Builders of small packing and bindery cells want to hand over a repetitive job: taking paper blocks from a tray, turning them and setting them into a binder. They have no room for a fenced robot, so they need a six-axis collaborative robot arm, supplied with a gripper for the blocks. It stands on the cell's own cabinet and works beside people. Its outside must be smooth, so that it does not catch on them. Builders also fit their own tools and move the arm to other stands.

The cabinet top has six M6 threads on a 100 mm circle. Other stands have four M8 threads on a 132 mm circle. The cell supplies 48 V DC behind a 15 A fuse, air at 6 bar and two 24 V stop lines.

We build machines in our own machining, electronics and assembly shops. Local suppliers offer casting, forging, moulding, extrusion, sheet metal, heat treatment, grinding and coating.

| Need | Target or limit |
|---|---|
| Payload | 6 kg, centred up to 50 mm in front of the tool face |
| Reach, first axis to last axis | 914 mm |
| Travel | ±300° an axis; elbow ±140° |
| Speed | 130°/s; wrist axes 220°/s |
| Repeatability | ±0.05 mm |
| Mass with gripper | 18.25 kg at most |
| Foot | 170 mm across at most |
| Typical power | 250 W |
| Surroundings | IP54, 5 to 40 °C |
| Safety | ISO 10218-1; either stop line alone halts and holds every axis |
| Tool face | ISO 9409-1-50-4-M6 |
| Tool supply | 24 V, 2 A |
| Paper blocks | 8 to 30 mm thick, up to 1 kg, behind a tray lip 30 mm deep and 20 mm high |
| Volume | 1,000 a year |

---

**What 6 kg asks of each axis**

The reach is split into 418 mm of upper arm, 398 mm of forearm and 98 mm from the fourth axis to the last: 914 mm. The worst hold is not with the wrist straight. The load can lie 98 mm along the fifth axis and 89 + 50 mm along the sixth, so its lever about J4 is √(98² + 139²) = 170 mm. About J2 that makes 418 + 398 + 170 = 986 mm.

| Axis | Load, N m | Own weight (estimate), N m | Hold, N m | Motor × 101 × 0.75, N m | Reducer, mean / peak, N m |
|---|---|---|---|---|---|
| J2 (same joint at J1) | 6 × 9.81 × 0.986 = 58 | 58 | 116 | 1.85: 140 | 140 / 204 |
| J3 | 6 × 9.81 × 0.568 = 33 | 22 | 55 | 0.85: 64 | 64 / 107 |
| J4 to J6 | 6 × 9.81 × 0.170 = 10 | 2 | 12 | 0.25: 19 | 14 / 36 |

So there are three joint sizes. Each next smaller reducer falls short: 64 N m against 116, and 14 against 55. The large drive at J3 would add about 1 kg of reducer and motor at 418 mm, or 4 N m at J2.

**How the arm is built up**

| Choice | Alternative | Why it loses |
|---|---|---|
| Strain wave reducer, 101:1 | Planetary, 3 arc minutes of backlash | 986 mm × 0.00087 = 0.86 mm of lost motion, against ±0.05 |
| Offset wrist of three like joints | In-line wrist | Needs a housing of its own at J5; like joints give 3,000 castings a year from one pattern of die |
| Waisted cast links under covers | Straight extruded tube | The upper arm's end seats are 100 and 73 mm, so at least one end ring and its joint would enter the load path |
| Block brake | Friction disc brake | To hold 2.2 N m on a 16.5 mm mean radius, its coil must lift a 220 N spring; the block's solenoid pulls 2.2 N |

**One joint, drawn three times**

From the output back lie the output flange, reducer, motor, brake, drive board and cap. The reducer's crossed roller bearing carries the next link. The motor shaft has its own two ball bearings; the front one is held both ways, as it takes the wave generator's thrust.

A steel tube runs back from the output flange through the hollow motor shaft. It carries a magnet ring over a sensor on the board, so the controller reads the joint's output angle behind the reducer. At an expected 19 bits, one step is 986 × 2π / 2¹⁹ = 0.012 mm.

At 150°/s the large motor runs at 2,525 rpm and gives 1.85 × 264 = 490 W, or 10.2 A before losses. Two of them at once would pass the 15 A fuse, so the controller plans moves to stay under 14 A.

**Holding without power**

When the solenoid lets go, a spring lifts a hardened block into the path of a star on the motor shaft, which has four arms at J1 and J2 and two from J3 on. The star slips between friction washers, which softens the blow. It is set to 220, 120 and 35 N m at the joint, 1.9 times the hold or more.

The block needs about 4 ms to rise, and the gap between two arms must stay clear for longer. Of the turn from arm to arm, the widths of arm and block take 19° at J1 and J2, 22° at J3 and 28° in the wrist. At full speed four arms leave 4.7 ms at J1 and J2, but would leave only 3.5 ms at J3 and 2.4 ms in the wrist. Two arms leave (180° − 22°) / (190 × 101°/s) = 8.2 ms and (180° − 28°) / (260 × 101°/s) = 5.8 ms.

The price is some drop. A star with four arms can turn 90° before it meets the block, which is 0.9° at the joint and about 15 mm at the load from J2 alone. One with two arms can turn 180°, which is 1.8° at the joint and 18 mm at the load from J3.

**Links and seams**

The upper arm is 68 mm across at its waist with a 5 mm wall. The reducer's peak of 204 N m gives 204,000 / 14,500 mm³ = 14 MPa there. The forearm, 52 mm with 4 mm walls, sees 107,000 / 6,700 = 16 MPa. The covers' peg holes lie there and can triple both, to 48 MPa at most; A356 bears about 60 MPa in fatigue if hardened to T6, which the castings must then be.

Every seam is a spigot in a neck, closed by radial screws. The foot's 24 M3 each take 204 / (0.05 × 24) = 170 N from torque. Tilting asks more, up to 2 × 107 / (0.03 × 16) = 446 N of each M3 at the forearm's root; whether preload holds that by friction is to be worked out. Rubber bands with wiping lips cover the moving seams; the link covers hide the fixed ones at the links.

**Wires inside, air outside**

Power and signals run from board to board through the hollow tubes and links, as fine-stranded PTFE wires in a slack twist. Grommets, ties and a clip in the foot hold them on both sides of each joint. The air cannot follow: the wrist's lined tube is 7.6 mm inside, and two 4 mm hoses need 8. The hoses are tied outside, with loops of 1,040 mm at the base and 920 mm at the wrist.

**Reaching over the tray lip**

The gripper's jaws open the pads to 35 mm and close them to 5. Hooked fingers leave a throat 39 mm long and 25 mm high for the lip. At 60 N a jaw and a friction of 0.5, the pads hold 60 N; a 1 kg block weighs 10 N.

**Pieces and processes at 1,000 arms a year**

The volume pays for gravity dies and small moulds. Most round pieces come from bar.

| Pieces | Material | Process | What it asks of the shape |
|---|---|---|---|
| Joint housings, elbow | A356 | Gravity die cast on sand cores, hardened to T6, machined, painted | Walls of 3.5 to 4 mm, stock at the mouths |
| Upper arm, forearm | A356 | The same, left bare | Turned spigots |
| Link covers, caps | PC-ABS | Injection moulded | Draft; two like halves a link |
| Foot, base plate, tool flange | 6061-T6 | Turned, drilled, anodised; foot also milled | Round blanks |
| Front plates, motor housings, hubs | 6061-T6 | Turned, drilled; front plates also milled | Bores that a tool reaches from an end |
| Output flanges | 7075-T6 | Turned, drilled | Press seat for the tube |
| Shafts, output tubes | 42CrMo4 | Turned, hardened at the seals, ground | Lead-in cones for the lips |
| Brake stars | C45 | Laser cut, hardened | Flat |
| Brake blocks, guides | 42CrMo4 | Turned and ground; milled | Same in all joints |
| Cable brackets | 304 | Laser cut, bent | 1 mm sheet |
| Fingers | Phenolic laminate | Milled | Two set-ups |
| Seam bands | NBR | Compression moulded | Stretched on |

Reducers, frameless motors, bearings, seals, solenoids, encoder rings, connectors and the gripper cylinder are bought.

**Building and opening it**

Each joint is finished and run in as a unit. The upper arm and J1 are joined to J2 on the bench, where a straight driver reaches every screw. The arm then grows upward from the foot. A base plate adapts the foot's M8 circle to the cabinet's M6 circle. For service, a lid peels off each cap to show three screws, and, once the hose ties round them are cut, a blade in the hairline frees the link covers. With a cap off and the arm supported, a finger on the brake's rod frees that joint.

**Check against the brief**

| Target | Verdict |
|---|---|
| Payload | Met on holding torque at every axis; the roller bearings' tilting load is to be confirmed with the supplier |
| Reach | Met, 914 mm |
| Travel | Joints met, ±360° and ±165°, but over a wide cabinet top J2 cannot swing the arm through below; with the hoses on, only two joints of each loop may stand at their ends together, and all three wrist axes wound one way is to be tested; the hoses' limits end when the electric gripper replaces them |
| Speed | Met by rating, 150, 190 and 260°/s; full torque at top speed lasts only for a move, and the 14 A limit keeps J1 and J2 from giving it together |
| Repeatability | To be tested |
| Mass | Missed by estimate: 19.6 kg, 7% over; 1.35 kg, and what a new gripper adds, must come off, first by casting in magnesium, a third lighter than A356; whether that is enough, is strong and stiff enough and still sheds the motors' heat, which magnesium conducts less well, is to be worked out |
| Foot | Met, 150 mm |
| Smooth outside | Missed with the air hoses on, as their loops hang free and can catch; a self-locking electric gripper on the tool's 24 V must replace the air cylinder, its grip, current and mass to be worked out; on the arm itself bands and covers hide the screw rings |
| Typical power, IP54 | To be tested |
| 5 to 40 °C | To be tested; windings are estimated at 65 K over the room, and the arm halts at 120 °C |
| Safety | To be tested, first whether every brake catches at full speed; either line is wired to shut every motor bridge and drop every brake; the stop circuit's performance level and the force on a person who is struck are still to be worked out |
| Tool face | Met: four M6 on a 50 mm circle, 63 mm pilot, 31.5 mm recess, 6 mm pin hole |
| Tool supply | Missed at 40 °C: an unbroken 2 A is good to a room of about 30 °C; a thermal pad must lead the tool board's heat into the flange, its size to be worked out |
| Paper blocks, lip | Met in size: pads 5 to 35 mm apart, throat 39 × 25 mm, of which the screw heads leave 36 × 25; the grip, with the pads 54 mm in front of the jaws, is to be tested |
| Volume | The processes suit it; the hours it takes in our own shops are to be worked out |

Weak spots that stay open:
- There are no hard stops; the controller counts each joint's turns. ISO 10218-1 then asks for safety-rated limits, which must be added to the controller.
- The hoses bend tightly near the ends of travel and will wear early in a job that works there; they go with the air cylinder.
- The wrist's power wires just bear their twist, and J3's motor lead bends tightly under its cap; the life of both must be tested before release.
- At J1 and J2 the gap between two star arms stays clear for only about 0.7 ms longer than the block needs to rise. Catching at speed must be tested. If it fails, two arms would leave (180° − 19°) / (150 × 101°/s) = 10.6 ms, for twice the drop.
- When the brakes fall in, J2, J3 and J4 together can let the load drop by 15 + 18 + 5 = 38 mm. The buyer must be asked whether that counts as holding, and the risk to a hand below assessed.
- At J1 to J3 the brake slips above the reducer's peak. The rotor should take part of that blow, which is also to be tested.

The model that follows doesn't yet have the magnesium castings, the electric gripper or the tool board's thermal pad. All three hold up its release, and until the gripper is changed and tests show that every axis halts and holds, no arm should work beside people.

design.py (build123d, millimetres) builds the pieces and their assembly, and ends with product, the parts list, where each made piece names the folder of its shop programs. Its other words: bodies: what moves as one, the first standing still; joins: how the copies of a body hold; joints: a tree, each at 0 in the pose drawn; couples: gears, screws, belts and cables; springs: their two ends; order: each copy with the way it comes from, and how far; show: about six seconds of the product at work; stands: false if it is held, hung or bolted down; mounted: what a wall, door or bench holds; yearly: how many are made in a year; spec: the ratings, loads, sizes and flows of such a product; drives: what moves each axis; tools: tool points with their payload; harnesses: wires and cables with their ends, holds and runs, cut to length. Part 1 of 3:

FILE: design.py
"""Six-axis collaborative arm, 6 kg payload and 914 mm reach, with a paper gripper."""

import functools
import math
from collections import defaultdict
from dataclasses import dataclass

from build123d import *


# Axes
SHOULDER_HEIGHT, UPPER_ARM, FOREARM, WRIST_OFFSET, WRIST_DROP, TOOL_REACH = 96, 418, 398, 122, 98, 89
FOOT_TURN = 126
POSE = (54, -37, 97, -123, -87, 0)  # J1 to J6; the elbow is straight at 0
TRAVEL = (360, 360, 165, 360, 360, 360)  # each way; there are no stops: the controller stores each joint's turn and keeps the links off each other
RATIO = 101  # 200 and 202 teeth, flexspline fixed

# Fits, on the diameter, edges and bands
SLIP, SPIGOT_PLAY, PRESS, BOND, JOURNAL, SEAT_BOND, BUSH_PLAY = 0.03, 0.08, 0.03, 0.06, 0.01, 0.02, 0.06
TUBE_PRESS = 0.05  # the steel output tube stays tight in its aluminium flange when the joint is hot
RUNOUT, SEAM_RUNOUT = 3, 2  # pitches drilled under a blind thread: fewer at the seams, to miss the flange's counterbores
SEAM_PLAY = 0.03  # H7/h6: the screws close it with a small part of their preload, and the rest carries the arm by friction
EDGE, LEAD_IN = 0.3, 0.5
SEAM_GAP, LIP = 0.5, 3  # the next housing's skirt laps the neck and ends short of the band
BAND_STRETCH, BAND_RIM = 1.5, 0.6
WIPER_ROOT, WIPER_TIP, WIPER_LEAN, WIPER_HEIGHT, WIPER_SQUEEZE = 1.2, 0.5, 1.1, 2.5, 0.6

# ISO metric threads and ISO 4762 heads; all screws, pillars and studs go in with medium thread locker
PITCH = {2.5: 0.45, 3: 0.5, 4: 0.7, 5: 0.8, 6: 1, 8: 1.25, 12: 1}
FINE_PITCH = 0.5  # of the clutch nuts and encoder hubs
CLEARANCE = {2.5: 2.9, 3: 3.4, 4: 4.5, 6: 6.6, 8: 9}
HEAD = {2.5: 4.5, 3: 5.5, 4: 7, 6: 10, 8: 13}
SUNK_HEAD = {2.5: (4.7, 1.5, 5.6), 3: (5.5, 1.65, 6.6)}  # ISO 14581: across, high, and its countersink
KEY = {2.5: 2, 3: 2.5, 4: 3, 6: 5, 8: 6}
BEARINGS = {6802: (15, 24, 5), 6803: (17, 26, 5), 6804: (20, 32, 7), 6805: (25, 37, 7), 6806: (30, 42, 7)}
SNAP_RINGS = {26: (26.8, 1, 1.75), 37: (38.2, 1.5, 2.3), 42: (43.2, 1.5, 2.3)}  # type SB, by bore: groove, thickness, width
DOWEL, DOWEL_LENGTH, DOWEL_IN, RING_PLAY, THREAD_RELIEF = 2, 6, 4, 0.05, 0.2

# Caps
RIM_SLANT, LID_SLANT, RIM_WIDTH, CAP_WALL, LID = 11, 8, 4, 2, 1
RIB, RIB_WIDTH, RIB_DEPTH, RIB_ANGLES = 1.2, 2.5, 2.5, (15, 80, 150, 210, 285, 345)  # they centre the cap in the bored mouth
NOTCH_WIDTH, NOTCH_DEPTH, NOTCH_UNDER = 6, 1.6, 2  # a blade gets under the lid there
SPONGE, GROOVE_WIDTH, GROOVE_DEPTH = 3, 2, 2  # the cap squeezes its sponge cord by a third
GLAND_WIDTH, GLAND_DEPTH = 1.4, 0.78  # of an O-ring's groove, in cords

# Brake, the same in all joints; heights from the motor's rear face. The solenoid pulls in with 2.2 N, on 48 V for 20 ms, against the
# spring's 0.55 N, and then holds against 1.2 N on 7 V
SOLENOID_D, SOLENOID_TOP, SOLENOID_SUNK, COIL_OHMS, PLUNGER, PLUNGER_TOP, ARMATURE, BRAKE_STROKE, BRAKE_ANGLE = 13, 5.5, 4.5, 48, 3, 24, 6, 2.5, 140
BLOCK_D, BLOCK_H, BLOCK_TOP, SPRING_D, SPRING_WIRE, SPRING_FITTED, SPRING_FREE = 8, 4.5, 10.5, 4.5, 0.3, 3, 7.5
GUIDE_LENGTH, GUIDE_WIDTH, GUIDE_H, GUIDE_CORNER, GUIDE_BOLTS, GUIDE_GRIP, GUIDE_PLAY = 24, 11, 16, 3, 18, 8.5, 0.06
STAR_AT, STAR, STAR_ROOT, STAR_TIP, STAR_ROOM, SLOT_FLOOR = 11, 2, 7, 2.5, 0.5, 1.6
WASHER, WAVES, WAVE_FITTED, WAVE_FREE, HUB_SCREW, SET_SCREW, SHAFT_FLAT = 0.6, 3, 1.5, 2.1, 6.5, 5, 0.4
NUT, NUT_EDGE, NUT_ROOM, HUB_THREAD, PIN_HOLE, PIN_DEPTH = 2.5, 0.2, 0.6, 3.7, 2, 3

# Encoders and board. Each ring has two fine tracks, of 32 and 31 pole pairs, whose field is down to 0.5% at the other ring's sensor
MAGNET, POLE_PAIRS, TRACK_SPACING, SENSOR, AIR_GAP, COLLAR, COLLAR_THREAD, TUBE_THREAD = 2, 32, 3.6, 0.9, 0.4, 6, 3.5, 5
PILLAR_LOW, PILLAR_HIGH, PILLAR_FLATS, PILLAR_STUD, PILLAR_ANGLES = 20, 12, 4.5, 6, (60, 180, 300)
BOARD, SENSOR_GAP, PLUNGER_HOLE, THERMISTOR_ANGLE, THERMISTOR_HOLE = 1.6, SENSOR + AIR_GAP, 4, 76, 5
# Power to the branch and to the tube, motor, brake, and signals to the branch; J6, signals to the tube, lies at each size's signal_angle
SOCKET_ANGLES = {"J1": -5, "J2": 90, "J3": 258, "J4": 115, "J5": 22}
SHEET, BRACKET_RISE, BRACKET_WIDTH, BRACKET_HEEL, BRACKET_TOE, EYE_RIM = 1, 11, 8, 5.5, 3.5, 2.5
LINER, LINER_PRESS, MOUTH_RADIUS, GROMMET_TAIL, GROMMET_SQUEEZE = 0.2, 0.08, 2.5, 2, 0.2  # the squeeze is a share of the bundle

# Heat bridge of sizes 25 and 20, from the row of transistors to the motor's rear face: 3 K/W with its pad, 20 K at the rated current
FET_SIZE, FET_HEIGHT, FET_PITCH, REBATE, REBATE_OUT = 3.4, 1.2, 4, 1.1, 2.6
GAP_PAD, GAP_PAD_WIDTH, GAP_PAD_PRESSED, GAP_PAD_IN = 1, 5, 0.7, 1.4
SINK_LENGTH, SHELF_IN, SHELF_OUT, SHELF_AT, SINK_LEG, SINK_LEG_H, SINK_BOLTS, SINK_GRIP = 6 * FET_PITCH, 2, 4.8, 13.7, 8, 16.5, 14, 8.5

# Foot and base plate
FOOT_D, FOOT_RIM, FOOT_BOLTS, FOOT_SEAT, FOOT_POCKET, BASE_PLATE = 150, 12, 132, 9, 15, 10
FOOT_PIN, FOOT_PIN_CIRCLE, FOOT_PIN_ANGLES = 4, 128, (25, 195)  # the foot fits one way only
FOOT_FLOOR, INLET_HEIGHT, INLET_FACE, INLET_BAY, BAY_CORNER, PLATE_BORE, PLATE_BOLTS = 4.5, 11, 63, 28, 5, 70, 100
CLIP_WALL, CLIP_WIDTH, CLIP_REACH, CLIP_SCREW_AT, CLIP_ANGLE = 1, 8, 7, 29, 80

# Links: (distance from the seam's shoulder, diameter over the covers)
UPPER_WAIST = ((35, 114), (62, 105), (90, 94), (118, 85), (150, 80), (195, 82), (240, 87), (270, 89))
FORE_WAIST = ((30, 75), (60, 70), (100, 65), (135, 64), (180, 66), (235, 73), (266, 76))
UPPER_WALL, FORE_WALL, SPIGOT_WALL, ELBOW_WALL = 5, 4, 6, 4
ELBOW_REACH, ELBOW_FULLNESS = 58, 0.66

# Link covers: two like half shells, with a hairline between them and at each housing
HAIRLINE, COVER_DRAFT = 0.3, 0.6
COVER_WALL, COVER_ROOM = 2.5, 6  # the cast tube lies COVER_ROOM under the outside
COVER_RIB, COVER_RIB_TIP, COVER_RIB_PLAY, COVER_PEG, COVER_PEG_HOLE, COVER_PEG_DEPTH = 1.8, 1.2, 0.6, 2.5, 2.8, 2
SEAT_RIB_ARC, SNAP_END, SNAP_WIDTH, SNAP_PLAY, TONGUE, TONGUE_LENGTH = 90, 44, 8, 0.1, 1.3, 3
HOOK, HOOK_LENGTH, HOOK_ROOT, BARB, LEDGE, LEDGE_AT, LEDGE_SLOPE = 1, 10.5, 20, 0.5, 1.9, 7.5, 0.5  # the catch slopes, so that it lets go when prised

# Tool face to ISO 9409-1-50-4-M6
TOOL_BOLTS, TOOL_PILOT, TOOL_PILOT_H, TOOL_RECESS, TOOL_RECESS_H, TOOL_PIN = 50, 63, 6.5, 31.5, 6, 6
TOOL_FLOOR, TOOL_BOARD_D, TOOL_BOARD_BOLTS, SPACER, TOOL_TIE, TIE_HOLE, TIE_HOLES = 13, 57, 48, 4, -13, 3, 7
PORT_HEIGHT, PORT_FACE, PORT_SPOT, BUTTON_ANGLE, TOOL_SOCKET_ANGLE = 22, 37, 18, 225, 45

# Pins of the plugs; the tool board's sockets are (x, y, angle, 0 for on top)
POWER, WRIST_POWER, SIGNALS = ("GND", "+48V"), ("GND", "+48V_WRIST"), ("CANH", "CANL", "STOP_A", "STOP_B")
PHASES, BRAKE_NETS, THERMISTOR_NETS, BUTTON_NETS = ("U", "V", "W"), ("+48V_BRAKE", "COIL"), ("GND", "T_WINDING"), ("BUTTON", "GND", "LAMP")
TOOL_OUTPUTS, TOOL_INPUTS = ("+24V_A", "+24V_B", "GND", "GND", "DO1", "DO2", "AO"), ("DI1", "DI2", "AI", "RS_A", "RS_B")
TOOL_PLUGS = {"J1": (11, 3, 270, 0), "J2": (1, 15, 90, 0), "J3": (-15, -6, 0, 0), "J4": (20, 4, 0, 0), "J5": (-5, -5, 90, 0)}
PEG, PEG_PITCH, PEG_REACH = 1.7, 2.5, 7.18  # of the angled Nano-Fit socket J1

# Gripper, for blocks of paper 8 to 30 thick; its pads open to 35 and close to 5
ADAPTER, ADAPTER_H, ADAPTER_CORNER, ADAPTER_PILOT_H, ADAPTER_GRIP, CORNER_HOLE, CORNER_HOLES = 63, 10, 5, 3, 3.7, 4, 52
SWITCH_HOLE, SWITCH_HOLES, SWITCH_HEIGHT, SWITCH_DEPTH, SWITCH_GROOVE = 4.5, 11, 18, 8, 2
GRIPPER_X, GRIPPER_Y, GRIPPER_H, GRIPPER_DROP = 30, 62, 52, 7  # it hangs GRIPPER_DROP under the tool's axis
GRIPPER_HEEL, GRIPPER_FLARE, GRIPPER_GUIDE, GRIPPER_LAND = 4, 22, 84, 8  # from a set-back heel, it flares out to the jaws' guide
GRIPPER_BOLTS, GRIPPER_PINS, GRIPPER_GRIP = (22, 14), 50, 9
JAW_WIDTH, JAW_LENGTH, JAW_OPEN, JAW_STROKE, JAW_PROUD, JAW_SCREWS = 10, 20, 18.5, 15, 1, (10.5, 16.5)
FINGER_TOP, FINGER_BOTTOM, FINGER_LENGTH, FINGER_BLADE, FINGER_BASE = 25, -10, 62, 7, 6  # top and bottom from the jaw's middle
FINGER_SHANK, FINGER_HOOK, FINGER_THROAT_CORNER, FINGER_STEP, FINGER_RIM, FINGER_STEP_CORNER = 10, 17, 3.5, 2.5, 3, 2.5
PAD, PAD_WIDTH, PAD_LENGTH, PAD_CORNER = 1, FINGER_TOP - FINGER_BOTTOM - 2, FINGER_HOOK - 2, 2
AIR_PORTS = ((27, 32, 18), (35, 45, 6))  # along the top edge: from the middle, from the heel, and the fitting's swivel
FITTING_D, FITTING_NOSE, FITTING_RISE, FITTING_REACH = 7, 6, 3.5, 11
HOSE, TIE_WIDTH, TIE, TIE_HEAD = 4, 3.6, 1.1, 6


def sin(angle):
    return math.sin(math.radians(angle))


def cos(angle):
    return math.cos(math.radians(angle))


@dataclass(eq=False)
class Seam:
    """A neck that takes the next piece's spigot, with a ring of countersunk screws under a band or cover"""

    d: float
    neck: float
    bore: float
    screw: float
    screw_length: float
    count: int
    band: float

    def __post_init__(self):
        self.length = self.band + LIP
        self.head, self.head_height, self.sink = SUNK_HEAD[self.screw]
        self.cone = (self.sink - self.screw) / 2
        self.tip = self.cone - self.head_height + self.screw_length
        self.tapped, self.through = self.screw_length + 1, (self.neck - self.bore) / 2 + SPIGOT_WALL + 1.5
        self.band_bore = self.neck - BAND_STRETCH
        self.dowel_at = (self.neck + self.bore) / 4


SHOULDER_SEAM = Seam(d=118, neck=110, bore=100, screw=3, screw_length=10, count=24, band=6)
ARM_SEAM = Seam(d=90, neck=83, bore=73, screw=3, screw_length=10, count=16, band=5)
ELBOW_SEAM = Seam(d=96, neck=90, bore=80, screw=2.5, screw_length=10, count=16, band=5)
FORE_SEAM = Seam(d=77, neck=70, bore=60, screw=3, screw_length=10, count=16, band=5)
WRIST_SEAM = Seam(d=77, neck=70, bore=60, screw=2.5, screw_length=10, count=8, band=5)


class Module:
    """One size of joint. Its origin is where its axis (z, toward the cap) crosses that of its branch (x)."""

    def __init__(self, **sizes):
        vars(self).update(sizes)
        self.r = self.front.d / 2
        self.skirt = -self.out + self.front.band + SEAM_GAP
        self.rim = self.mouth + 2 * RIM_WIDTH
        self.journal, self.front_seat, self.bearing_width = BEARINGS[self.bearings[0]]
        self.tail, self.rear_seat, _ = BEARINGS[self.bearings[1]]
        # Stations along the axis, from the output to the cap
        self.gear_face = -self.out + self.front.length + 1
        self.gear_back = self.gear_face + self.gear_length
        self.shaft_nose = self.gear_face + 1 + self.cam - 1.5
        self.land, self.land_end = self.tube + 2, self.shaft_nose + self.tube_seal_width + 0.5
        self.seal_at = self.gear_back - self.seal_sunk
        self.bearing_at = self.seal_at + SEAL_WIDTH + 1.5
        self.bearing_back = self.bearing_at + self.bearing_width
        self.plate_back = self.bearing_back + SNAP_ROOM
        self.ledge = self.gear_back + 2 * self.flange
        self.stack_at = self.plate_back + ROTOR_ROOM + ROTOR_OVERHANG
        self.pilot_end, self.pocket_at = self.stack_at - STACK_ROOM, self.stack_at - self.winding - 1
        self.pocket_hub, self.pocket = self.rotor + 1, self.stator - 3
        self.floor = self.stack_at + self.stack + self.winding + 1
        self.motor_back = self.floor + self.rear_wall
        self.hub_at = self.floor + self.bearing_width
        self.nut_at = self.motor_back + STAR_AT + STAR + WASHER
        self.magnet_at = self.nut_at + NUT + NUT_ROOM
        self.shaft_end = self.magnet_at - 1.5
        self.set_screw_at = self.motor_back + HUB_SCREW
        self.wave_at = self.motor_back + STAR_AT - WASHER - WAVE_FITTED
        self.board_at = self.motor_back + PILLAR_LOW
        self.board_top = self.board_at + BOARD
        self.collar_at = self.board_top + SENSOR_GAP + MAGNET
        self.tube_end = self.collar_at + COLLAR - 1
        self.liner_bore, self.liner_length = self.tube - 2 - 2 * LINER, round(self.out + self.tube_end - 1)
        self.star_seat, self.hub_d, self.nut, self.collar = self.tail + 5, self.tail + 11, self.tail + 13, self.tube + 12
        self.star_reach = self.brake_at - PLUNGER / 2 - STAR_ROOM
        self.sensor_at = POLE_PAIRS * self.pole / math.pi - TRACK_SPACING / 2
        self.sockets = {**SOCKET_ANGLES, "J6": self.signal_angle}
        self.amps = round(self.watts / 48, 1)
        # The middle of the six transistors, which lie under the board beside the motor's socket and outside the encoder ring
        self.row = self.socket_at * cos(self.sockets["J3"]), min(self.socket_at * sin(self.sockets["J3"]) + 7, -self.magnet / 2 - 1.9)


FLANGE_GRIP, FLANGE_RIM, SEAL_WIDTH, BUSH_LENGTH, REAR_THREAD, SNAP_ROOM, PRELOAD_GAP, BITE = 5, 3, 4, 8, 4.2, 3.5, 0.6, 0.2
TUBE_CONE, HEAD_CONE, HEAD_CONE_DROP = 3.5, 1.2, 0.5  # they lead the seals' lips onto their lands
HAT_WALL, HAT_SUNK, DIAPHRAGM, HAT_ROOM = 0.3, 3, 0.5, 0.7  # the flexspline, and the room that is kept all round it
REAR_RUNOUT = 2  # pitches, by a flat drill, so that a floor stays over the winding
ROTOR_RING, ROTOR_OVERHANG = 5.5, 0.5  # the magnets with the iron behind them, and how far they reach past the stack
ROTOR_ROOM, STACK_ROOM = 1, 0.5  # from the front plate's hub to the rotor, and from its rim to the stack

# motor_nm is the motor's lasting torque in the shut joint, which sheds its heat through the housing. rated is what that gives through the reducer,
# at 75% efficiency, and keeps to the reducer's limit for the mean load; peak is its limit for starts and stops.
# slip is the torque at the joint that the clutch nut is set to; the rotor takes a part of it, so that the reducer stays under peak.
# The first line of each is the outside; the others are reducer, motor, brake and board
LARGE = Module(size=25, front=SHOULDER_SEAM, side=SHOULDER_SEAM, out=71, branch=64, top=68, cap=9, mouth=98, lid=87, wall=4,
               gear_length=34, gear_ring=24, gear_bolts=102, gear_count=12, gear_screw=4, gear_screw_length=40, flange=4, ledge_h=11,
               spline=85, spline_bolts=77, spline_count=16, spline_screw_length=12, hat=61, brim=88, cam=12, cam_bolts=33, cam_screw=3, cam_screw_length=12,
               stator=85, rotor=54, stack=30, winding=5, cup=91, pilot=92, rear_wall=6, shaft_head=40, seal=47, seal_sunk=10, bearings=(6806, 6805),
               tube=18, tube_seal=26, tube_seal_width=4, brake_at=30, star_arms=4, pillar_at=37, board=88, socket_at=34, signal_angle=160, lead_at=30, lead_angle=215, lead_rise=238, lead_hole=14, eye=13,
               rated=140, peak=204, slip=220, speed=150, watts=490, motor_nm=1.85, gear_grams=1310, stator_grams=750, rotor_grams=290, wave=0.8, wave_newtons=220,
               magnet_seat=21, magnet=34, pole=1.5, sensor="iC-MU150", front_ring=(66, 1), rear_ring=(92, 1), heat_bridge=True,
               branch_plug="XT30", tube_plug="XT30", motor_plug="MR30", motor_wire="AWG16 PTFE")
MEDIUM = Module(size=20, front=ELBOW_SEAM, side=ARM_SEAM, out=62, branch=52, top=59, cap=8, mouth=78, lid=70, wall=3.5,
                gear_length=28.5, gear_ring=18, gear_bolts=84, gear_count=12, gear_screw=3, gear_screw_length=30, flange=3, ledge_h=9,
                spline=70, spline_bolts=62, spline_count=16, spline_screw_length=10, hat=49, brim=70, cam=10.5, cam_bolts=29, cam_screw=2.5, cam_screw_length=10,
                stator=68, rotor=43, stack=25, winding=4, cup=75, pilot=76, rear_wall=6, shaft_head=35, seal=42, seal_sunk=11, bearings=(6805, 6804),
                tube=15, tube_seal=23, tube_seal_width=3, brake_at=25.5, star_arms=2, pillar_at=30, board=72, socket_at=27, signal_angle=159, lead_at=25, lead_angle=212, lead_rise=232, lead_hole=14, eye=9,
                rated=64, peak=107, slip=120, speed=190, watts=285, motor_nm=0.85, gear_grams=810, stator_grams=390, rotor_grams=165, wave=0.6, wave_newtons=140,
                magnet_seat=20, magnet=34, pole=1.5, sensor="iC-MU150", front_ring=(53, 1), rear_ring=(74, 1), heat_bridge=True,
                branch_plug="XT30", tube_plug="Nano-Fit 2", motor_plug="MR30", motor_wire="AWG20 PTFE")
SMALL = Module(size=14, front=WRIST_SEAM, side=WRIST_SEAM, out=54, branch=WRIST_DROP - 54, top=50, cap=6, mouth=61, lid=57, wall=3.5,
               gear_length=23.5, gear_ring=13, gear_bolts=64, gear_count=8, gear_screw=3, gear_screw_length=25, flange=3, ledge_h=8,
               spline=50, spline_bolts=44, spline_count=8, spline_screw_length=10, hat=36, brim=48, cam=8.5, cam_bolts=20.5, cam_screw=2.5, cam_screw_length=8,
               stator=50, rotor=32, stack=14, winding=4, cup=56, pilot=57, rear_wall=6, shaft_head=25, seal=32, seal_sunk=8, bearings=(6803, 6802),
               tube=10, tube_seal=16, tube_seal_width=3, brake_at=20.5, star_arms=2, pillar_at=24, board=57, socket_at=22, signal_angle=206, lead_at=19, lead_angle=258, lead_rise=244, lead_hole=10, eye=9,
               rated=14, peak=36, slip=35, speed=260, watts=115, motor_nm=0.25, gear_grams=410, stator_grams=125, rotor_grams=60, wave=0.35, wave_newtons=50,
               magnet_seat=15, magnet=30, pole=1.28, sensor="iC-MU", front_ring=(38, 0.6), rear_ring=(54, 1), heat_bridge=False,
               branch_plug="Nano-Fit 2", tube_plug="Nano-Fit 2", motor_plug="Nano-Fit 3", motor_wire="AWG22 PTFE")
MODULES = (LARGE, LARGE, MEDIUM, SMALL, SMALL, SMALL)
BUNDLES = (3.9, 3.9, 3, 2.9, 2.9, 2.9)  # across the wires in each hollow shaft
GROMMETS = [round(bundle * (1 - GROMMET_SQUEEZE), 1) for bundle in BUNDLES]
ELBOW_RISE = LARGE.branch + LARGE.out - MEDIUM.out - (WRIST_OFFSET - WRIST_DROP)

UP = (Align.CENTER, Align.CENTER, Align.MIN)
DOWN = (Align.CENTER, Align.CENTER, Align.MAX)
OVER = Rot(180, 0, 0)


# ---------------------------------------------------------------- places and features


def polar(radius, angle, z=0):
    return Pos(radius * cos(angle), radius * sin(angle), z)


def bolt_circle(d, count, z, start=0, way=Location()):
    return [polar(d / 2, start + 360 * k / count, z) * way for k in range(count)]


def radial(radius, angle, z):
    """A place whose z points away from the axis."""
    return Rot(0, 0, angle) * Pos(radius, 0, z) * Rot(0, 90, 0)


def side_seam(x):
    """The shoulder of a neck that points along x."""
    return Plane((x, 0, 0), (0, 0, 1), (1, 0, 0)).location


def slant(z, angle):
    return Plane((0, 0, z), (cos(angle), 0, sin(angle)), (-sin(angle), 0, cos(angle)))


def seam_screws(seam, at=Location()):
    return [at * radial(seam.neck / 2, 360 * (k + 0.5) / seam.count, seam.sink / 2 + 0.1) for k in range(seam.count)]


def seam_dowel(seam, at=Location()):
    return at * Pos(seam.dowel_at, 0, seam.length)


def gear_screws(m, z):
    return bolt_circle(m.gear_bolts, m.gear_count, z, 180 / m.gear_count, OVER)


def spline_screws(m, z):
    """They lie as far from the seam's radial screws as the two counts allow."""
    return bolt_circle(m.spline_bolts, m.spline_count, z, 180 / m.front.count - 180 / math.lcm(m.front.count, m.spline_count), OVER)


def cam_screws(m, z):
    return bolt_circle(m.cam_bolts, 4, z, 45, OVER)


def pillars(m, z):
    return [polar(m.pillar_at, angle, z) for angle in PILLAR_ANGLES]


def cap_pillars(m, z=0):
    """The feet of the upper pillars; the one opposite the branch stands on the cable bracket."""
    return [polar(m.pillar_at, angle, m.board_top + z + SHEET * (angle == 180)) for angle in PILLAR_ANGLES]


def stepped(start, outside, inside=(), edge=EDGE):
    """Half section of a turned piece from z = start: steps of (diameter, z where it ends), with the corners chamfered."""

    def corners(steps):
        begins = [start, *(end for _, end in steps)]
        return [Vector(d / 2, z) for (d, end), begin in zip(steps, begins) for z in (begin, end)]

    outline, points = corners(outside) + corners(inside or [(0, outside[-1][1])])[::-1], []
    for before, corner, after in zip(outline[-1:] + outline, outline, outline[1:] + outline[:1]):
        back, on = before - corner, after - corner
        cut = min(edge, round(0.4 * min(back.length, on.length), 1))
        if cut and corner.X and on.cross(back).Z > 0:
            points += [corner + back.normalized() * cut, corner + on.normalized() * cut]
        else:
            points.append(corner)
    with BuildSketch(Plane.XZ) as section:
        Polygon(*points, align=None)
    return section.sketch


def holes(places, d, depth):
    with Locations(*places):
        Cylinder(d / 2, depth, align=DOWN, mode=Mode.SUBTRACT)


def tapped_holes(places, d, depth, runout=RUNOUT):
    """Blind threads, drilled some pitches deeper."""
    holes(places, d, depth)
    holes(places, d - PITCH[d], depth + runout * PITCH[d])


def counterbore(screw):
    return HEAD[screw] + (0.3 if screw < 4 else 0.5)


def sunk_holes(seats, screw, grip, head_room):
    """Clearance holes under the seats of screw heads, and counterbores above them."""
    holes(seats, CLEARANCE[screw], grip)
    holes([seat * OVER for seat in seats], counterbore(screw), head_room)


def face_groove(plane, d, width, depth):
    with BuildSketch(plane) as groove:
        Circle((d + width) / 2)
        Circle((d - width) / 2, mode=Mode.SUBTRACT)
    extrude(groove.sketch, -depth, mode=Mode.SUBTRACT)


def add_neck(seam, at):
    """The outer half of a seam, standing on its shoulder: a bored neck with countersinks and a dowel hole."""
    inner, outer, end = seam.bore / 2, seam.neck / 2, seam.length
    with BuildPart() as ring:
        with BuildSketch(Plane.XZ):
            Polygon((inner, 0), (outer, 0), (outer, end - LEAD_IN), (outer - LEAD_IN, end), (inner + LEAD_IN, end), (inner, end - LEAD_IN), align=None)
        revolve()
        holes(seam_screws(seam), seam.screw + 0.2, outer - inner + 1)
        holes([seam_dowel(seam)], DOWEL, DOWEL_IN + 1)
    add(at * ring.part)
    with Locations(*[seat * Pos(0, 0, 1) for seat in seam_screws(seam, at)]):
        Cone(1, seam.sink / 2 + 1, seam.sink / 2, align=DOWN, mode=Mode.SUBTRACT)


def closed(faces):
    """The solid inside lofted faces, with its flat ends shut."""
    shell = Shell(faces)
    borders = [edge for face in shell.faces() for edge in face.edges()]
    rims = [edge for edge in shell.edges() if sum(map(edge.is_same, borders)) == 1]
    return Solid(Shell([*shell.faces(), *map(Face, Wire.combine(rims, 1e-3))]))


# ---------------------------------------------------------------- housings, links and covers


@functools.cache
def housing_skin(m):
    """The tee, lofted through its meridians: barrel and branch, the blends between them, and the shoulder under the cap."""
    side = m.side.d / 2

    def shoulder(a):
        rim = slant(m.top, RIM_SLANT).from_local_coords((m.rim / 2 * cos(a), m.rim / 2 * sin(a), 0))
        drop = m.r * (0.3 - 0.16 * cos(a))
        return Edge.make_bezier(*[(m.r * cos(a), m.r * sin(a), rim.Z - part * drop) for part in (1, 0.4)], rim)

    def blend(a, way):
        corner, width = Vector(m.r * cos(a), m.r * sin(a), way * side * cos(a)), 3.5 + 0.4 * m.r * (1 - cos(a))
        return Edge.make_bezier(corner + (width, 0, 0), corner, corner + (0, 0, way * width))

    def back(a):
        return Wire([Edge.make_line((m.r * cos(a), m.r * sin(a), m.skirt), shoulder(a) @ 0), shoulder(a)])

    def crotch(a, way):
        curve = blend(a, way)
        x, y, z = curve @ 0
        branch = Edge.make_bezier((m.branch, side * sin(a), z), ((m.branch + x) / 2, side * sin(a), z), ((m.branch + x) / 2, y, z), (x, y, z))
        if way > 0:
            return Wire([branch, curve, Edge.make_line(curve @ 1, shoulder(a) @ 0), shoulder(a)])
        return Wire([branch, curve, Edge.make_line(curve @ 1, (m.r * cos(a), y, m.skirt))])

    turns = range(-90, 91, 10)
    meridians = [back(a + 180) for a in turns], [crotch(a, 1) for a in turns], [crotch(a, -1) for a in turns]
    cheeks = [Face(Wire([blend(a, 1), blend(a, -1), Edge.make_line(blend(a, 1) @ 1, blend(a, -1) @ 1)])) for a in (-90, 90)]
    return closed([face for wires in meridians for face in Shell.make_loft(wires).faces()] + cheeks)


def housing_room(m, stock=0):
    """The hollow of a housing, with the ledge that carries the drive; less machining stock, it is the sand core"""
    inner, gear, pilot = m.r - m.wall, m.front.neck / 2 + 0.3 - stock, m.pilot / 2 - stock
    ledge, ledge_top = m.ledge - stock, m.ledge + m.ledge_h
    side, bore = m.side.d / 2 - m.wall - 0.5, m.side.bore / 2 - stock
    eaves, rim = slant(m.top - 0.25 * m.r, RIM_SLANT + 5), slant(m.top, RIM_SLANT)
    with BuildPart() as branch:
        with BuildSketch() as section:
            Polygon((0, 0), (m.branch, 0), (m.branch, bore), (m.branch - 7 + 0.6 * (side - bore), bore), (m.branch - 7, side), (0, side), align=None)
            fillet(section.vertices().sort_by_distance((m.branch - 7, side))[0], 3)
        revolve(axis=Axis.X)
        with Locations((0, 0, ledge)):
            Cylinder(m.front.neck / 2 + 0.15, ledge_top - ledge, rotation=(0, 0, 180), align=UP, mode=Mode.SUBTRACT)
    with BuildPart() as room:
        with BuildSketch(Plane.XZ):
            Polygon((0, m.skirt), (gear, m.skirt), (gear, ledge), (pilot + LEAD_IN, ledge), (pilot, ledge + LEAD_IN), (pilot, ledge_top),
                    (inner - 1, ledge_top), (inner, ledge_top + 2), (inner, 2 * m.top), (0, 2 * m.top), align=None)
        revolve()
        split(bisect_by=eaves, keep=Keep.BOTTOM)
        with BuildSketch(rim.offset(-2), mode=Mode.PRIVATE) as mouth:
            Circle(m.mouth / 2)
        loft([room.faces().sort_by(Axis.Z)[-1], mouth.sketch.face()])
        with Locations(rim.offset(-2)):
            Cylinder(m.mouth / 2 - stock, 3, align=UP)
        add(branch.part)
    return room.part


def make_housing(m):
    with BuildPart() as housing:
        add(housing_skin(m))
        add(housing_room(m), mode=Mode.SUBTRACT)
        add_neck(m.side, side_seam(m.branch))
        holes(gear_screws(m, m.ledge), m.gear_screw, m.ledge_h)
        face_groove(slant(m.top, RIM_SLANT), m.mouth + RIM_WIDTH, GROOVE_WIDTH, GROOVE_DEPTH)
    return housing.part


def cap_skin(m):
    with BuildPart() as skin:
        for plane, d in ((slant(m.top, RIM_SLANT), m.rim), (slant(m.top + 1, RIM_SLANT), m.rim - 0.3), (slant(m.top + m.cap, LID_SLANT), m.lid + 2.4)):
            with BuildSketch(plane):
                Circle(d / 2)
        loft(ruled=True)
        with Locations(slant(m.top + m.cap, LID_SLANT)):
            Cone(m.lid / 2 + 0.1, m.lid / 2 + 0.3, LID, align=DOWN, mode=Mode.SUBTRACT)
            with Locations((m.lid / 2 - NOTCH_UNDER, 0, 0)):
                Box(10, NOTCH_WIDTH, 2 * NOTCH_DEPTH, align=(Align.MIN, Align.CENTER, Align.CENTER), mode=Mode.SUBTRACT)
    return skin.part


def cap_ribs(m):
    with BuildPart() as ribs:
        for angle in RIB_ANGLES:
            root = (slant(m.top, RIM_SLANT) * polar(m.mouth / 2, angle)).position
            with BuildSketch(Plane(Pos(root) * Pos(0, 0, -2 * RIB_DEPTH) * Rot(0, 0, angle))):
                Rectangle(2 * RIB_WIDTH, RIB)
            extrude(amount=2 * m.cap + 2 * RIB_DEPTH, taper=-0.7)
    return ribs.part


def cap_spigot(m):
    """The ends of the ribs, which stand in the housing's mouth and keep a push on the cap off the pillars."""
    with BuildPart() as spigot:
        with Locations(slant(m.top, RIM_SLANT)):
            Cone(m.mouth / 2 - RIB_DEPTH * sin(RIM_SLANT + 1), m.mouth / 2, RIB_DEPTH, align=DOWN)
        add(cap_ribs(m), mode=Mode.INTERSECT)
    return spigot.part


def cap_room(m):
    with BuildPart() as room:
        for plane, d in ((slant(m.top, RIM_SLANT), m.mouth + 1), (slant(m.top + m.cap, LID_SLANT).offset(-LID - CAP_WALL), m.lid + 1)):
            with BuildSketch(plane):
                Circle(d / 2)
        loft()
        fillet(room.faces().sort_by(Axis.Z)[-1].edges(), CAP_WALL / 2)
        add(cap_ribs(m), mode=Mode.SUBTRACT)
    return room.part


def cap_bosses(m):
    """Three wells that reach down to the pillars"""
    with BuildPart() as bosses:
        with Locations(*cap_pillars(m, PILLAR_HIGH)):
            Cone(3.9, 4.5, 35, align=UP)
        split(bisect_by=slant(m.top + m.cap, LID_SLANT).offset(-LID - 1), keep=Keep.BOTTOM)
    return bosses.part


def cap_wells(m):
    with BuildPart() as wells:
        with Locations(*cap_pillars(m, PILLAR_HIGH + CAP_WALL)):
            Cone(2.5, 3.1, 35, align=UP)
            Cylinder(CLEARANCE[2.5] / 2, CAP_WALL, align=DOWN)
    return wells.part


def make_cap(m):
    with BuildPart() as cap:
        add(cap_skin(m))
        add(cap_room(m), mode=Mode.SUBTRACT)
        add(cap_spigot(m))
        add(cap_bosses(m))
        add(cap_wells(m), mode=Mode.SUBTRACT)
    return cap.part


def make_lid(m):
    """Seals the cap's screw wells; it is self-adhesive, and is peeled off from the notch to reach the screws."""
    with BuildPart() as lid:
        Cylinder(m.lid / 2, LID, align=UP)
    return lid.part


def make_ring(bore, d, height):
    with BuildPart() as ring:
        with BuildSketch():
            Circle(d / 2)
            Circle(bore / 2, mode=Mode.SUBTRACT)
        extrude(amount=height)
    return ring.part


def make_seam_band(seam):
    """As moulded. Stretched onto the neck, its greased wiper stands under the middle of the skirt's end face, which folds it outward."""
    inner, outer, top = seam.band_bore / 2, seam.d / 2, seam.band + SEAM_GAP + WIPER_SQUEEZE
    root, tip = top - WIPER_HEIGHT, inner + WIPER_LEAN
    with BuildPart() as band:
        with BuildSketch(Plane.XZ):
            Polygon((inner, 0), (outer, 0), (outer, seam.band), (outer - BAND_RIM, seam.band), (outer - 2 * BAND_RIM, root),
                    (inner + WIPER_ROOT, root), (tip + WIPER_TIP, top), (tip, top), (inner, root), align=None)
        revolve()
    return band.part


@dataclass(eq=False)
class Link:
    """A waisted tube along z with a spigot at each end, under two covers; length is between the shoulders of the two necks; dowels are angles."""

    length: float
    low: Seam
    high: Seam
    waist: tuple
    wall: float
    dowels: tuple

    def __post_init__(self):
        self.ends = ((self.low, Rot(0, 0, self.dowels[0])), (self.high, Pos(0, 0, self.length) * Rot(0, 0, self.dowels[1]) * OVER))
        self.shoulders = self.low.length, self.length - self.high.length
        self.snaps, self.tongues = (SNAP_END, self.length - SNAP_END), (0.4 * self.length, 0.6 * self.length)
        self.ribs = [k * self.length / 4 for k in (1, 2, 3)]


UPPER_LINK = Link(UPPER_ARM - LARGE.branch - MEDIUM.branch, SHOULDER_SEAM, ARM_SEAM, UPPER_WAIST, UPPER_WALL, (90, 90))
FORE_LINK = Link(FOREARM - ELBOW_REACH - SMALL.branch, FORE_SEAM, WRIST_SEAM, FORE_WAIST, FORE_WALL, (90, 270))


def link_flank(link, under=0):
    """The outline over the covers, or so far under it, as radius and z."""
    rows = ((0, link.low.d), *link.waist, (link.length, link.high.d))
    return Edge.make_spline([(d / 2 - under, z) for z, d in rows], [(0, 1), (0, 1)])


def on_flank(link, z, under=0):
    return link_flank(link, under).find_intersection_points(Axis((0, z), (1, 0)))[0]


def peg_seats(link):
    """Where the covers' pegs enter the tube."""
    return [radial(on_flank(link, link.length / 2, COVER_ROOM).X, angle, link.length / 2) for angle in (0, 180)]


def link_skin(link):
    """The cast tube, between its shoulders"""
    low, high = link.shoulders
    points = [(link.low.neck / 2, low), *[(d / 2 - COVER_ROOM, z) for z, d in link.waist], (link.high.neck / 2, high)]
    with BuildPart() as skin:
        with BuildSketch(Plane.XZ):
            with BuildLine():
                flank = Spline(*points, tangents=((0, 1), (0, 1)))
                Polyline(flank @ 1, (0, high), (0, low), flank @ 0)
            make_face()
        revolve()
    return skin.part


def link_room(link, past=0):
    """The hollow of a link, which runs on past its ends"""
    low, high = link.shoulders
    first, last = link.low.bore / 2 - SPIGOT_WALL, link.high.bore / 2 - SPIGOT_WALL
    start, end = -LIP - past, link.length + LIP + past
    with BuildPart() as room:
        with BuildSketch(Plane.XZ) as section:
            with BuildLine():
                flank = Spline((link.low.neck / 2 - link.wall - 1, low + 10), *[(d / 2 - COVER_ROOM - link.wall, z) for z, d in link.waist],
                               (link.high.neck / 2 - link.wall - 1, high - 10))
                Polyline(flank @ 1, (last, high - 3), (last, end), (0, end), (0, start), (first, start), (first, low + 3), flank @ 0)
            make_face()
            fillet(section.vertices().filter_by_position(Axis.Y, low, high), 5)
        revolve()
    return room.part


def make_link(link):
    with BuildPart() as tube:
        add(link_skin(link))
        for seam, at in link.ends:
            r = (seam.bore - SEAM_PLAY) / 2
            with BuildSketch(Plane(at * Plane.XZ.location)):
                Polygon((0, -LIP), (r - LEAD_IN, -LIP), (r, LEAD_IN - LIP), (r, seam.length), (0, seam.length), align=None)
            revolve()
        add(link_room(link), mode=Mode.SUBTRACT)
        for seam, at in link.ends:
            holes(seam_screws(seam, at), seam.screw, seam.through)
            holes([seam_dowel(seam, at) * OVER], DOWEL + 0.1, 3)
        with Locations(*[seat * Pos(0, 0, -COVER_PEG_DEPTH) for seat in peg_seats(link)]):
            Cylinder(COVER_PEG_HOLE / 2, COVER_PEG_DEPTH + 1, align=UP, mode=Mode.SUBTRACT)
            Cone(0, COVER_PEG_HOLE / 2, 0.3 * COVER_PEG_HOLE, align=DOWN, mode=Mode.SUBTRACT)
    return tube.part


def cover_round(link, under=0, arc=180):
    """What lies inside the covers' outline, from +x round by +y."""
    with BuildPart() as body:
        with BuildSketch(Plane.XZ):
            with BuildLine():
                add(flank := link_flank(link, under))
                Polyline(flank @ 1, (0, link.length), (0, 0), flank @ 0)
            make_face()
        revolve(revolution_arc=arc)
    return body.part


def cover_skin(link):
    crown = link.low.d
    lean = HAIRLINE + crown * sin(COVER_DRAFT)
    with BuildPart() as skin:
        add(cover_round(link))
        with BuildSketch(Plane.YZ):
            Polygon((HAIRLINE / 2, HAIRLINE), (crown, lean), (crown, link.length - lean), (HAIRLINE / 2, link.length - HAIRLINE), align=None)
        extrude(amount=crown, both=True, mode=Mode.INTERSECT)
    return skin.part


def edge_planes(link, stations, first=1):
    """On the inside of a cover's two edges by turns, with x inward and z along the edge; first is the side of the first one."""
    planes = []
    for z, side in zip(stations, (first, -first)):
        spot = on_flank(link, z, COVER_WALL)
        along = link_flank(link, COVER_WALL).tangent_at(spot)
        planes.append(Plane((side * spot.X, 0, z), (-side * along.Y, 0, along.X), (-along.X, 0, -side * along.Y)))
    return planes

def cover_tab(*outline):
    """It stands out past the edge, and its root runs out into the curve of the wall."""
    inside, tip = outline[-1]
    lean = (HOOK_ROOT - tip) * sin(COVER_DRAFT)
    with BuildPart() as tab:
        with BuildSketch():
            Polygon((-1, HAIRLINE / 2), *outline, (inside + lean, HOOK_ROOT), (-1, HOOK_ROOT), align=None)
        extrude(amount=SNAP_WIDTH, both=True)
        with BuildSketch(Plane.YZ):
            Polygon((tip, SNAP_WIDTH / 2), (tip, -SNAP_WIDTH / 2), (HOOK_ROOT, -SNAP_WIDTH / 2 - lean), (HOOK_ROOT, SNAP_WIDTH / 2 + lean), align=None)
        extrude(amount=SNAP_WIDTH, both=True, mode=Mode.INTERSECT)
    return tab.part


def cover_tabs(link):
    """A hook at each end, which bends by its barb, 1.2% of strain, to pass the other half's ledge; between them two tongues keep the edges flush."""
    back, neck, catch = LEDGE + SNAP_PLAY, LEDGE_SLOPE * SNAP_PLAY - LEDGE_AT, -LEDGE_AT - LEDGE_SLOPE * BARB
    hook = cover_tab((back, HAIRLINE / 2), (back, neck), (LEDGE - BARB, catch), (LEDGE - BARB, catch - LEAD_IN), (back + EDGE, -HOOK_LENGTH), (back + HOOK, -HOOK_LENGTH))
    tongue = cover_tab((SNAP_PLAY, HAIRLINE / 2), (EDGE, -TONGUE_LENGTH), (TONGUE, -TONGUE_LENGTH))
    return [plane * hook for plane in edge_planes(link, link.snaps, -1)] + [plane * tongue for plane in edge_planes(link, link.tongues)]


def cover_room(link):
    """The hollow of a cover, less its ribs, peg and ledges. The two end ribs seat on the housings' necks"""
    seats = [(link.low.neck / 2, link.shoulders[0] - 1.2, SEAT_RIB_ARC), (link.high.neck / 2, link.shoulders[1] + 1.2, SEAT_RIB_ARC)]
    with BuildPart() as room:
        add(cover_round(link, COVER_WALL))
        for tip, z, arc in seats + [(on_flank(link, z, COVER_ROOM - COVER_RIB_PLAY).X, z, 180) for z in link.ribs]:
            root = on_flank(link, z, COVER_WALL - 1).X
            with BuildSketch(Plane.XZ.rotated((0, 0, 90 - arc / 2))):
                Polygon((tip, z + COVER_RIB_TIP / 2), (tip, z - COVER_RIB_TIP / 2), (root, z - COVER_RIB / 2), (root, z + COVER_RIB / 2), align=None)
            revolve(revolution_arc=arc, mode=Mode.SUBTRACT)
        with Locations(Rot(0, 0, 90) * peg_seats(link)[0] * Pos(0, 0, EDGE - COVER_PEG_DEPTH)):
            Cone(COVER_PEG / 2, COVER_PEG / 2 + 0.1, COVER_ROOM, align=UP, mode=Mode.SUBTRACT)
        for plane in edge_planes(link, link.snaps):
            with BuildSketch(plane):
                Polygon((-1, 1), (LEDGE, LEDGE_AT - 1.5), (LEDGE, LEDGE_AT), (-1, LEDGE_AT + LEDGE_SLOPE * (LEDGE + 1)), align=None)
            extrude(amount=SNAP_WIDTH / 2, both=True, mode=Mode.SUBTRACT)
    return room.part


def make_link_cover(link):
    """It reaches from housing to housing and hides both rings of screws; a blade in the hairline frees its hooks."""
    with BuildPart() as cover:
        add(cover_skin(link))
        add(cover_room(link), mode=Mode.SUBTRACT)
        add([tab & cover_round(link, COVER_WALL / 2, 360) for tab in cover_tabs(link)])
    return cover.part


ELBOW_ENDS = ((ELBOW_SEAM, Pos(0, 0, ELBOW_RISE)), (FORE_SEAM, side_seam(ELBOW_REACH)))


@functools.cache
def elbow_skin(wall=0, short=0, fullness=ELBOW_FULLNESS):
    """The bend from the elbow axis (z) into the forearm (x), lofted through its meridians."""
    wide, narrow = ELBOW_SEAM.d / 2 - wall, WRIST_SEAM.d / 2 - wall

    def meridian(a):
        start, end = Vector(wide * cos(a), wide * sin(a), ELBOW_RISE - short), Vector(ELBOW_REACH - short, narrow * sin(a), narrow * cos(a))
        return Wire([Edge.make_bezier(start, start + (0, 0, fullness * (end.Z - start.Z)), end + (fullness * (start.X - end.X), 0, 0), end)])

    return closed([face for half in (-90, 90) for face in Shell.make_loft([meridian(half + a) for a in range(0, 181, 10)]).faces()])


def elbow_room(stock=0):
    """The hollow of the elbow; less machining stock, it is the sand core"""
    with BuildPart() as room:
        add(elbow_skin(ELBOW_WALL, 5, ELBOW_FULLNESS - 0.04))
        for seam, at in ELBOW_ENDS:
            with Locations(at):
                Cylinder(seam.bore / 2 - stock, 6, align=DOWN)
    return room.part


def make_elbow():
    with BuildPart() as elbow:
        add(elbow_skin())
        add(elbow_room(), mode=Mode.SUBTRACT)
        for seam, at in ELBOW_ENDS:
            add_neck(seam, at)
    return elbow.part


FOOT_SHOULDER = SHOULDER_HEIGHT - LARGE.out
FOOT_SEAM = Pos(0, 0, FOOT_SHOULDER)
INLET = radial(INLET_FACE, 0, INLET_HEIGHT)
FOOT_CLIP = Rot(0, 0, CLIP_ANGLE) * Pos(CLIP_SCREW_AT, 0, FOOT_FLOOR)
CLIP_EYE = Pos(CLIP_REACH, 0, BUNDLES[0] / 2 + CLIP_WALL) * Rot(-90, 0, 0)


def foot_bolts(z):
    return bolt_circle(FOOT_BOLTS, 4, z, 45)


def foot_pins(z):
    return [polar(FOOT_PIN_CIRCLE / 2, angle, z) for angle in FOOT_PIN_ANGLES]


def make_foot():
    rim, waist, bore = FOOT_D / 2, SHOULDER_SEAM.d / 2, SHOULDER_SEAM.bore / 2
    with BuildPart() as foot:
        with BuildSketch(Plane.XZ):
            with BuildLine():
                flare = RadiusArc((rim - 1, FOOT_RIM + 1), (waist, FOOT_SHOULDER - 2), 22)
                Polyline(flare @ 1, (waist, FOOT_SHOULDER), (bore, FOOT_SHOULDER), (bore, FOOT_FLOOR), (0, FOOT_FLOOR), (0, 0),
                         (rim - LEAD_IN, 0), (rim, LEAD_IN), (rim, FOOT_RIM), flare @ 0)
            make_face()
        revolve()
        add_neck(SHOULDER_SEAM, FOOT_SEAM)
        with BuildSketch(Plane.XY.offset(FOOT_SEAT)):
            with PolarLocations(rim, 4, 45):
                SlotCenterToCenter(FOOT_D - FOOT_BOLTS, FOOT_POCKET)
        extrude(amount=FOOT_SHOULDER, mode=Mode.SUBTRACT)
        holes(foot_bolts(FOOT_SEAT), CLEARANCE[8], FOOT_SEAT)
        holes(foot_pins(FOOT_SHOULDER), FOOT_PIN + 0.05, FOOT_SHOULDER)
        with BuildSketch():  # an open bay for the socket wrench and the plug's nut
            with Locations((INLET_FACE, 0)):
                RectangleRounded(INLET_BAY, INLET_BAY, BAY_CORNER, align=(Align.MIN, Align.CENTER))
        extrude(amount=FOOT_SHOULDER, mode=Mode.SUBTRACT)
        holes([FOOT_CLIP], 3, FOOT_FLOOR)
        holes([INLET], 12, INLET_FACE - bore + 2)  # M12 x 1 for the arm's socket
    return foot.part


def plate_bolts():
    return bolt_circle(PLATE_BOLTS, 6, 3.5)


def make_base_plate():
    with BuildPart() as plate:
        revolve(stepped(0, [(FOOT_D, BASE_PLATE)], [(PLATE_BORE, BASE_PLATE)], LEAD_IN))
        holes(foot_bolts(BASE_PLATE), 8, BASE_PLATE)
        holes(foot_pins(BASE_PLATE), FOOT_PIN, BASE_PLATE)
        sunk_holes(plate_bolts(), 6, BASE_PLATE, BASE_PLATE)  # to the cabinet
    return plate.part


TOOL_SHOULDER = TOOL_REACH - SMALL.out
TOOL_SEAM = Pos(0, 0, TOOL_SHOULDER)
BUTTON, TOOL_SOCKET = (radial(PORT_FACE, angle, PORT_HEIGHT) for angle in (BUTTON_ANGLE, TOOL_SOCKET_ANGLE))


def tool_bolts(z, way=Location()):
    return bolt_circle(TOOL_BOLTS, 4, z, 45, way)


def tool_board_screws(z):
    return bolt_circle(TOOL_BOARD_BOLTS, 4, z, 70)


def make_tool_flange():
    """Its face, at z = 0, is ISO 9409-1-50-4-M6."""
    pilot, r, bore, recess = (TOOL_PILOT - SLIP) / 2, WRIST_SEAM.d / 2, WRIST_SEAM.bore / 2, TOOL_RECESS / 2
    with BuildPart() as flange:
        with BuildSketch(Plane.XZ):
            Polygon((0, TOOL_RECESS_H), (recess, TOOL_RECESS_H), (recess, LEAD_IN), (recess + LEAD_IN, 0), (pilot - LEAD_IN, 0), (pilot, LEAD_IN),
                    (pilot, TOOL_PILOT_H), (r - 1, TOOL_PILOT_H), (r, TOOL_PILOT_H + 1), (r, TOOL_SHOULDER), (bore, TOOL_SHOULDER),
                    (bore, TOOL_FLOOR), (0, TOOL_FLOOR), align=None)
        revolve()
        add_neck(WRIST_SEAM, TOOL_SEAM)
        tapped_holes(tool_bolts(0, OVER), 6, 8)
        holes([Pos(TOOL_BOLTS / 2, 0, 0) * OVER], TOOL_PIN, 7)
        tapped_holes(tool_board_screws(TOOL_FLOOR), 2.5, 5.5)
        holes([BUTTON * OVER, TOOL_SOCKET * OVER], PORT_SPOT, 3)
        holes([BUTTON, TOOL_SOCKET], 12, PORT_FACE - bore + 2)  # M12 x 1
    return flange.part


# ---------------------------------------------------------------- the drive of a joint


def output_flange_blank(m):
    """As turned. Its lip stops the tube and the tube's liner, and is rounded where the wires turn off."""
    seam, at = m.front, Pos(0, 0, -m.out)
    start, end = -m.out - LIP, seam.length - m.out + FLANGE_RIM
    with BuildPart() as flange:
        revolve(stepped(start, [(seam.bore - SEAM_PLAY, seam.length - m.out), (seam.neck, end)],
                        [(m.liner_bore - 2, -m.out), (m.land - TUBE_PRESS, m.gear_face), (m.spline, end)], LEAD_IN))
        holes([at], m.liner_bore, LIP)
        fillet(flange.faces().sort_by(Axis.Z)[0].inner_wires()[0].edges(), MOUTH_RADIUS)
    return flange.part


def make_output_flange(m):
    seam, at = m.front, Pos(0, 0, -m.out)
    with BuildPart() as flange:
        add(output_flange_blank(m))
        sunk_holes(spline_screws(m, m.gear_face - FLANGE_GRIP), m.gear_screw, FLANGE_GRIP, seam.length)
        tapped_holes(seam_screws(seam, at), seam.screw, seam.tapped, SEAM_RUNOUT)
        holes([seam_dowel(seam, at) * OVER], DOWEL + 0.1, FLANGE_RIM)
    return flange.part


def make_output_tube(m):
    """Brings the output angle back to the joint encoder, which screws onto its end, and keeps the wires off the motor shaft.
    The thread passes the tube seal with room all round; a cone then opens the lip onto the hardened land."""
    bore, r, land = m.tube / 2 - 1, m.tube / 2, m.land / 2
    with BuildPart() as tube:
        with BuildSketch(Plane.XZ) as section:
            Polygon((bore, -m.out), (land, -m.out), (land, m.land_end), (r, m.land_end + TUBE_CONE), (r, m.tube_end), (bore, m.tube_end), align=None)
            corners = section.vertices().group_by(Axis.Y)
            chamfer(corners[0] + corners[-1], EDGE)
        revolve()
    return tube.part


def front_plate_blank(m):
    """As turned, before its grooves. It is centred in the H7 bore of the SHG reducer's rigid brim, and stands clear of the flexspline's wall and diaphragm."""
    with BuildPart() as plate:
        revolve(stepped(m.seal_at, [(m.hat - 2 * HAT_ROOM, m.gear_back - HAT_SUNK + HAT_ROOM), (m.brim - SLIP, m.gear_back),
                                    (m.front.neck, m.gear_back + m.flange), (m.stator - SLIP, m.pilot_end)],
                        [(m.seal, m.seal_at + SEAL_WIDTH), (m.front_seat - 3, m.bearing_at), (m.front_seat + SEAT_BOND, m.plate_back), (m.pocket, m.pilot_end)], LEAD_IN))
    return plate.part


def make_front_plate(m):
    """The locating bearing is bonded between a shoulder and a snap ring, which take the wave generator's thrust both ways.
    The winding's front end lies in a pocket between the bearing's hub and the rim that centres the motor housing."""
    groove, ring, _ = SNAP_RINGS[m.front_seat]
    with BuildPart() as plate:
        add(front_plate_blank(m))
        holes([Pos(0, 0, m.bearing_back) * OVER], groove, ring + RING_PLAY)
        face_groove(Plane.XY.offset(m.plate_back), (m.pocket + m.pocket_hub) / 2, (m.pocket - m.pocket_hub) / 2, m.plate_back - m.pocket_at)
        holes(gear_screws(m, m.gear_back), CLEARANCE[m.gear_screw], m.flange)
    return plate.part


def brake_place(m, z=0):
    return Rot(0, 0, BRAKE_ANGLE) * Pos(m.brake_at, 0, m.motor_back + z)


def guide_screws(z, at=Location()):
    return [at * seat for seat in bolt_circle(GUIDE_BOLTS, 2, z, 90)]


def sink_place(m):
    return Pos(*m.row, m.motor_back)


def sink_screws(z, at=Location()):
    return [at * Pos(0, -SHELF_OUT - SINK_LEG / 2) * seat for seat in bolt_circle(SINK_BOLTS, 2, z)]


def rear_threads(m):
    return pillars(m, m.motor_back) + guide_screws(0, brake_place(m)) + (sink_screws(0, sink_place(m)) if m.heat_bridge else [])


def make_motor_housing(m):
    end = m.hub_at + 2.5
    with BuildPart() as cup:
        revolve(stepped(m.ledge - m.flange, [(m.front.neck, m.ledge), (m.pilot - SPIGOT_PLAY, m.ledge + 5), (m.cup, m.motor_back), (m.rear_seat + 3.5, end)],
                        [(m.stator, m.stack_at + m.stack), (m.pocket, m.floor), (m.rear_seat, m.hub_at + PRELOAD_GAP), (m.rear_seat - 4, end)], LEAD_IN))
        holes(gear_screws(m, m.ledge - m.flange), CLEARANCE[m.gear_screw], m.flange)
        tapped_holes(rear_threads(m), 2.5, REAR_THREAD, REAR_RUNOUT)
        holes([brake_place(m)], SOLENOID_D, SOLENOID_SUNK)
        holes([polar(m.lead_at, m.lead_angle, m.motor_back)], m.lead_hole, m.rear_wall)
        holes([polar(m.lead_at, THERMISTOR_ANGLE, m.motor_back)], THERMISTOR_HOLE, m.rear_wall)
    return cup.part


def make_heat_bridge():
    """Its leg stands on the motor's rear face, on thermal paste, and its shelf reaches over the brake star to under the transistors.
    They lie in a rebate, so that the pad is pressed alike on them and on the copper beside them."""
    top = PILLAR_LOW - GAP_PAD_PRESSED
    with BuildPart() as bridge:
        with BuildSketch(Plane.YZ):
            with Locations((-SHELF_OUT, 0)):
                Rectangle(SINK_LEG, SINK_LEG_H, align=(Align.MAX, Align.MIN))
            with Locations((-SHELF_OUT, SHELF_AT)):
                Rectangle(SHELF_OUT + SHELF_IN, top - SHELF_AT, align=Align.MIN)
            with Locations((-REBATE_OUT, top)):
                Rectangle(REBATE_OUT + SHELF_IN, REBATE, align=(Align.MIN, Align.MAX), mode=Mode.SUBTRACT)
        extrude(amount=SINK_LENGTH / 2, both=True)
        sunk_holes(sink_screws(SINK_GRIP), 2.5, SINK_GRIP, SINK_LEG_H)
    return bridge.part


def shaft_steps(m):
    """Seal land, bearing shoulder, front journal, rotor collar seat, rear journal and brake seat."""
    return [(m.shaft_head, m.bearing_at - 2), (m.journal + 2.5, m.bearing_at), (m.journal + JOURNAL, m.bearing_back - 0.5),
            (m.journal - BOND, m.floor), (m.tail + JOURNAL, m.hub_at - 0.5), (m.tail - SLIP, m.shaft_end)]


def make_motor_shaft(m):
    r, back = m.shaft_head / 2, shaft_steps(m)[0][1]
    with BuildPart() as shaft:
        revolve(stepped(m.shaft_nose, shaft_steps(m), [(m.tube_seal, m.shaft_nose + m.tube_seal_width), (m.land + 1, m.land_end + TUBE_CONE),
                                                      (m.tube + 1, m.shaft_end - BUSH_LENGTH), (m.tube + 2, m.shaft_end)]))
        with BuildSketch(Plane.XZ):
            Polygon((r, back - HEAD_CONE), (r, back), (r - HEAD_CONE_DROP, back), align=None)
        revolve(mode=Mode.SUBTRACT)
        tapped_holes(cam_screws(m, m.shaft_nose), m.cam_screw, 5.5)
        with Locations(radial(m.tail / 2 - SHAFT_FLAT, 0, m.set_screw_at)):
            Box(4, m.tail, 2, align=UP, mode=Mode.SUBTRACT)
    return shaft.part


def make_brake_hub(m):
    """The star's seat ends in a fine thread for the clutch nut; the motor's encoder ring lies on the end, clear of the clutch."""
    end = m.magnet_at + MAGNET
    with BuildPart() as hub:
        revolve(stepped(m.hub_at, [(m.tail + 2.8, m.hub_at + 3.2), (m.hub_d, m.wave_at), (m.star_seat, m.magnet_at), (m.magnet_seat - SLIP, end)],
                        [(m.tail, m.shaft_end + 0.3), (m.tube + 1, end)]))
        holes([radial(m.hub_d / 2, 0, m.set_screw_at)], 3, 7)
    return hub.part


def nut_holes(m):
    return bolt_circle((m.star_seat + m.nut) / 2, 2, NUT)


def make_clutch_nut(m):
    """A pin driver draws it down on the wave washer until the star slips at the set torque; strong thread locker keeps it there."""
    with BuildPart() as nut:
        revolve(stepped(0, [(m.nut, NUT)], [(m.star_seat, NUT)], NUT_EDGE))
        holes(nut_holes(m), PIN_HOLE, NUT)
    return nut.part


def make_brake_star(m):
    """An arm strikes the block when the brake falls in; the star slips between its washers at twice the torque of arm and payload."""
    root, first = m.hub_d / 2 - 1, BRAKE_ANGLE + 180 / m.star_arms  # the block rises midway between two arms
    with BuildPart() as star:
        with BuildSketch() as outline:
            with Locations(Rot(0, 0, first)):  # the circle starts under an arm, which leaves no corner there to fillet
                Circle(m.hub_d / 2)
            with PolarLocations(0, m.star_arms, first):
                Polygon((root, -STAR_ROOT / 2), (m.star_reach, -STAR_TIP / 2), (m.star_reach, STAR_TIP / 2), (root, STAR_ROOT / 2), align=None)
            fillet(outline.vertices().sort_by_distance((0, 0))[:2 * m.star_arms], 2)
            fillet(outline.vertices().sort_by_distance((0, 0))[-2 * m.star_arms:], 0.5)
            Circle(m.star_seat / 2 + 0.15, mode=Mode.SUBTRACT)
        extrude(amount=STAR)
    return star.part


def make_brake_block():
    with BuildPart() as block:
        revolve(stepped(BLOCK_TOP - BLOCK_H, [(BLOCK_D - GUIDE_PLAY, BLOCK_TOP)], [(SPRING_D + 0.5, SOLENOID_TOP + SPRING_FITTED), (PLUNGER, BLOCK_TOP)], 0))
        chamfer(block.edges().filter_by(GeomType.CIRCLE).group_by(SortBy.RADIUS)[-1].sort_by(Axis.Z)[0], EDGE)
    return block.part
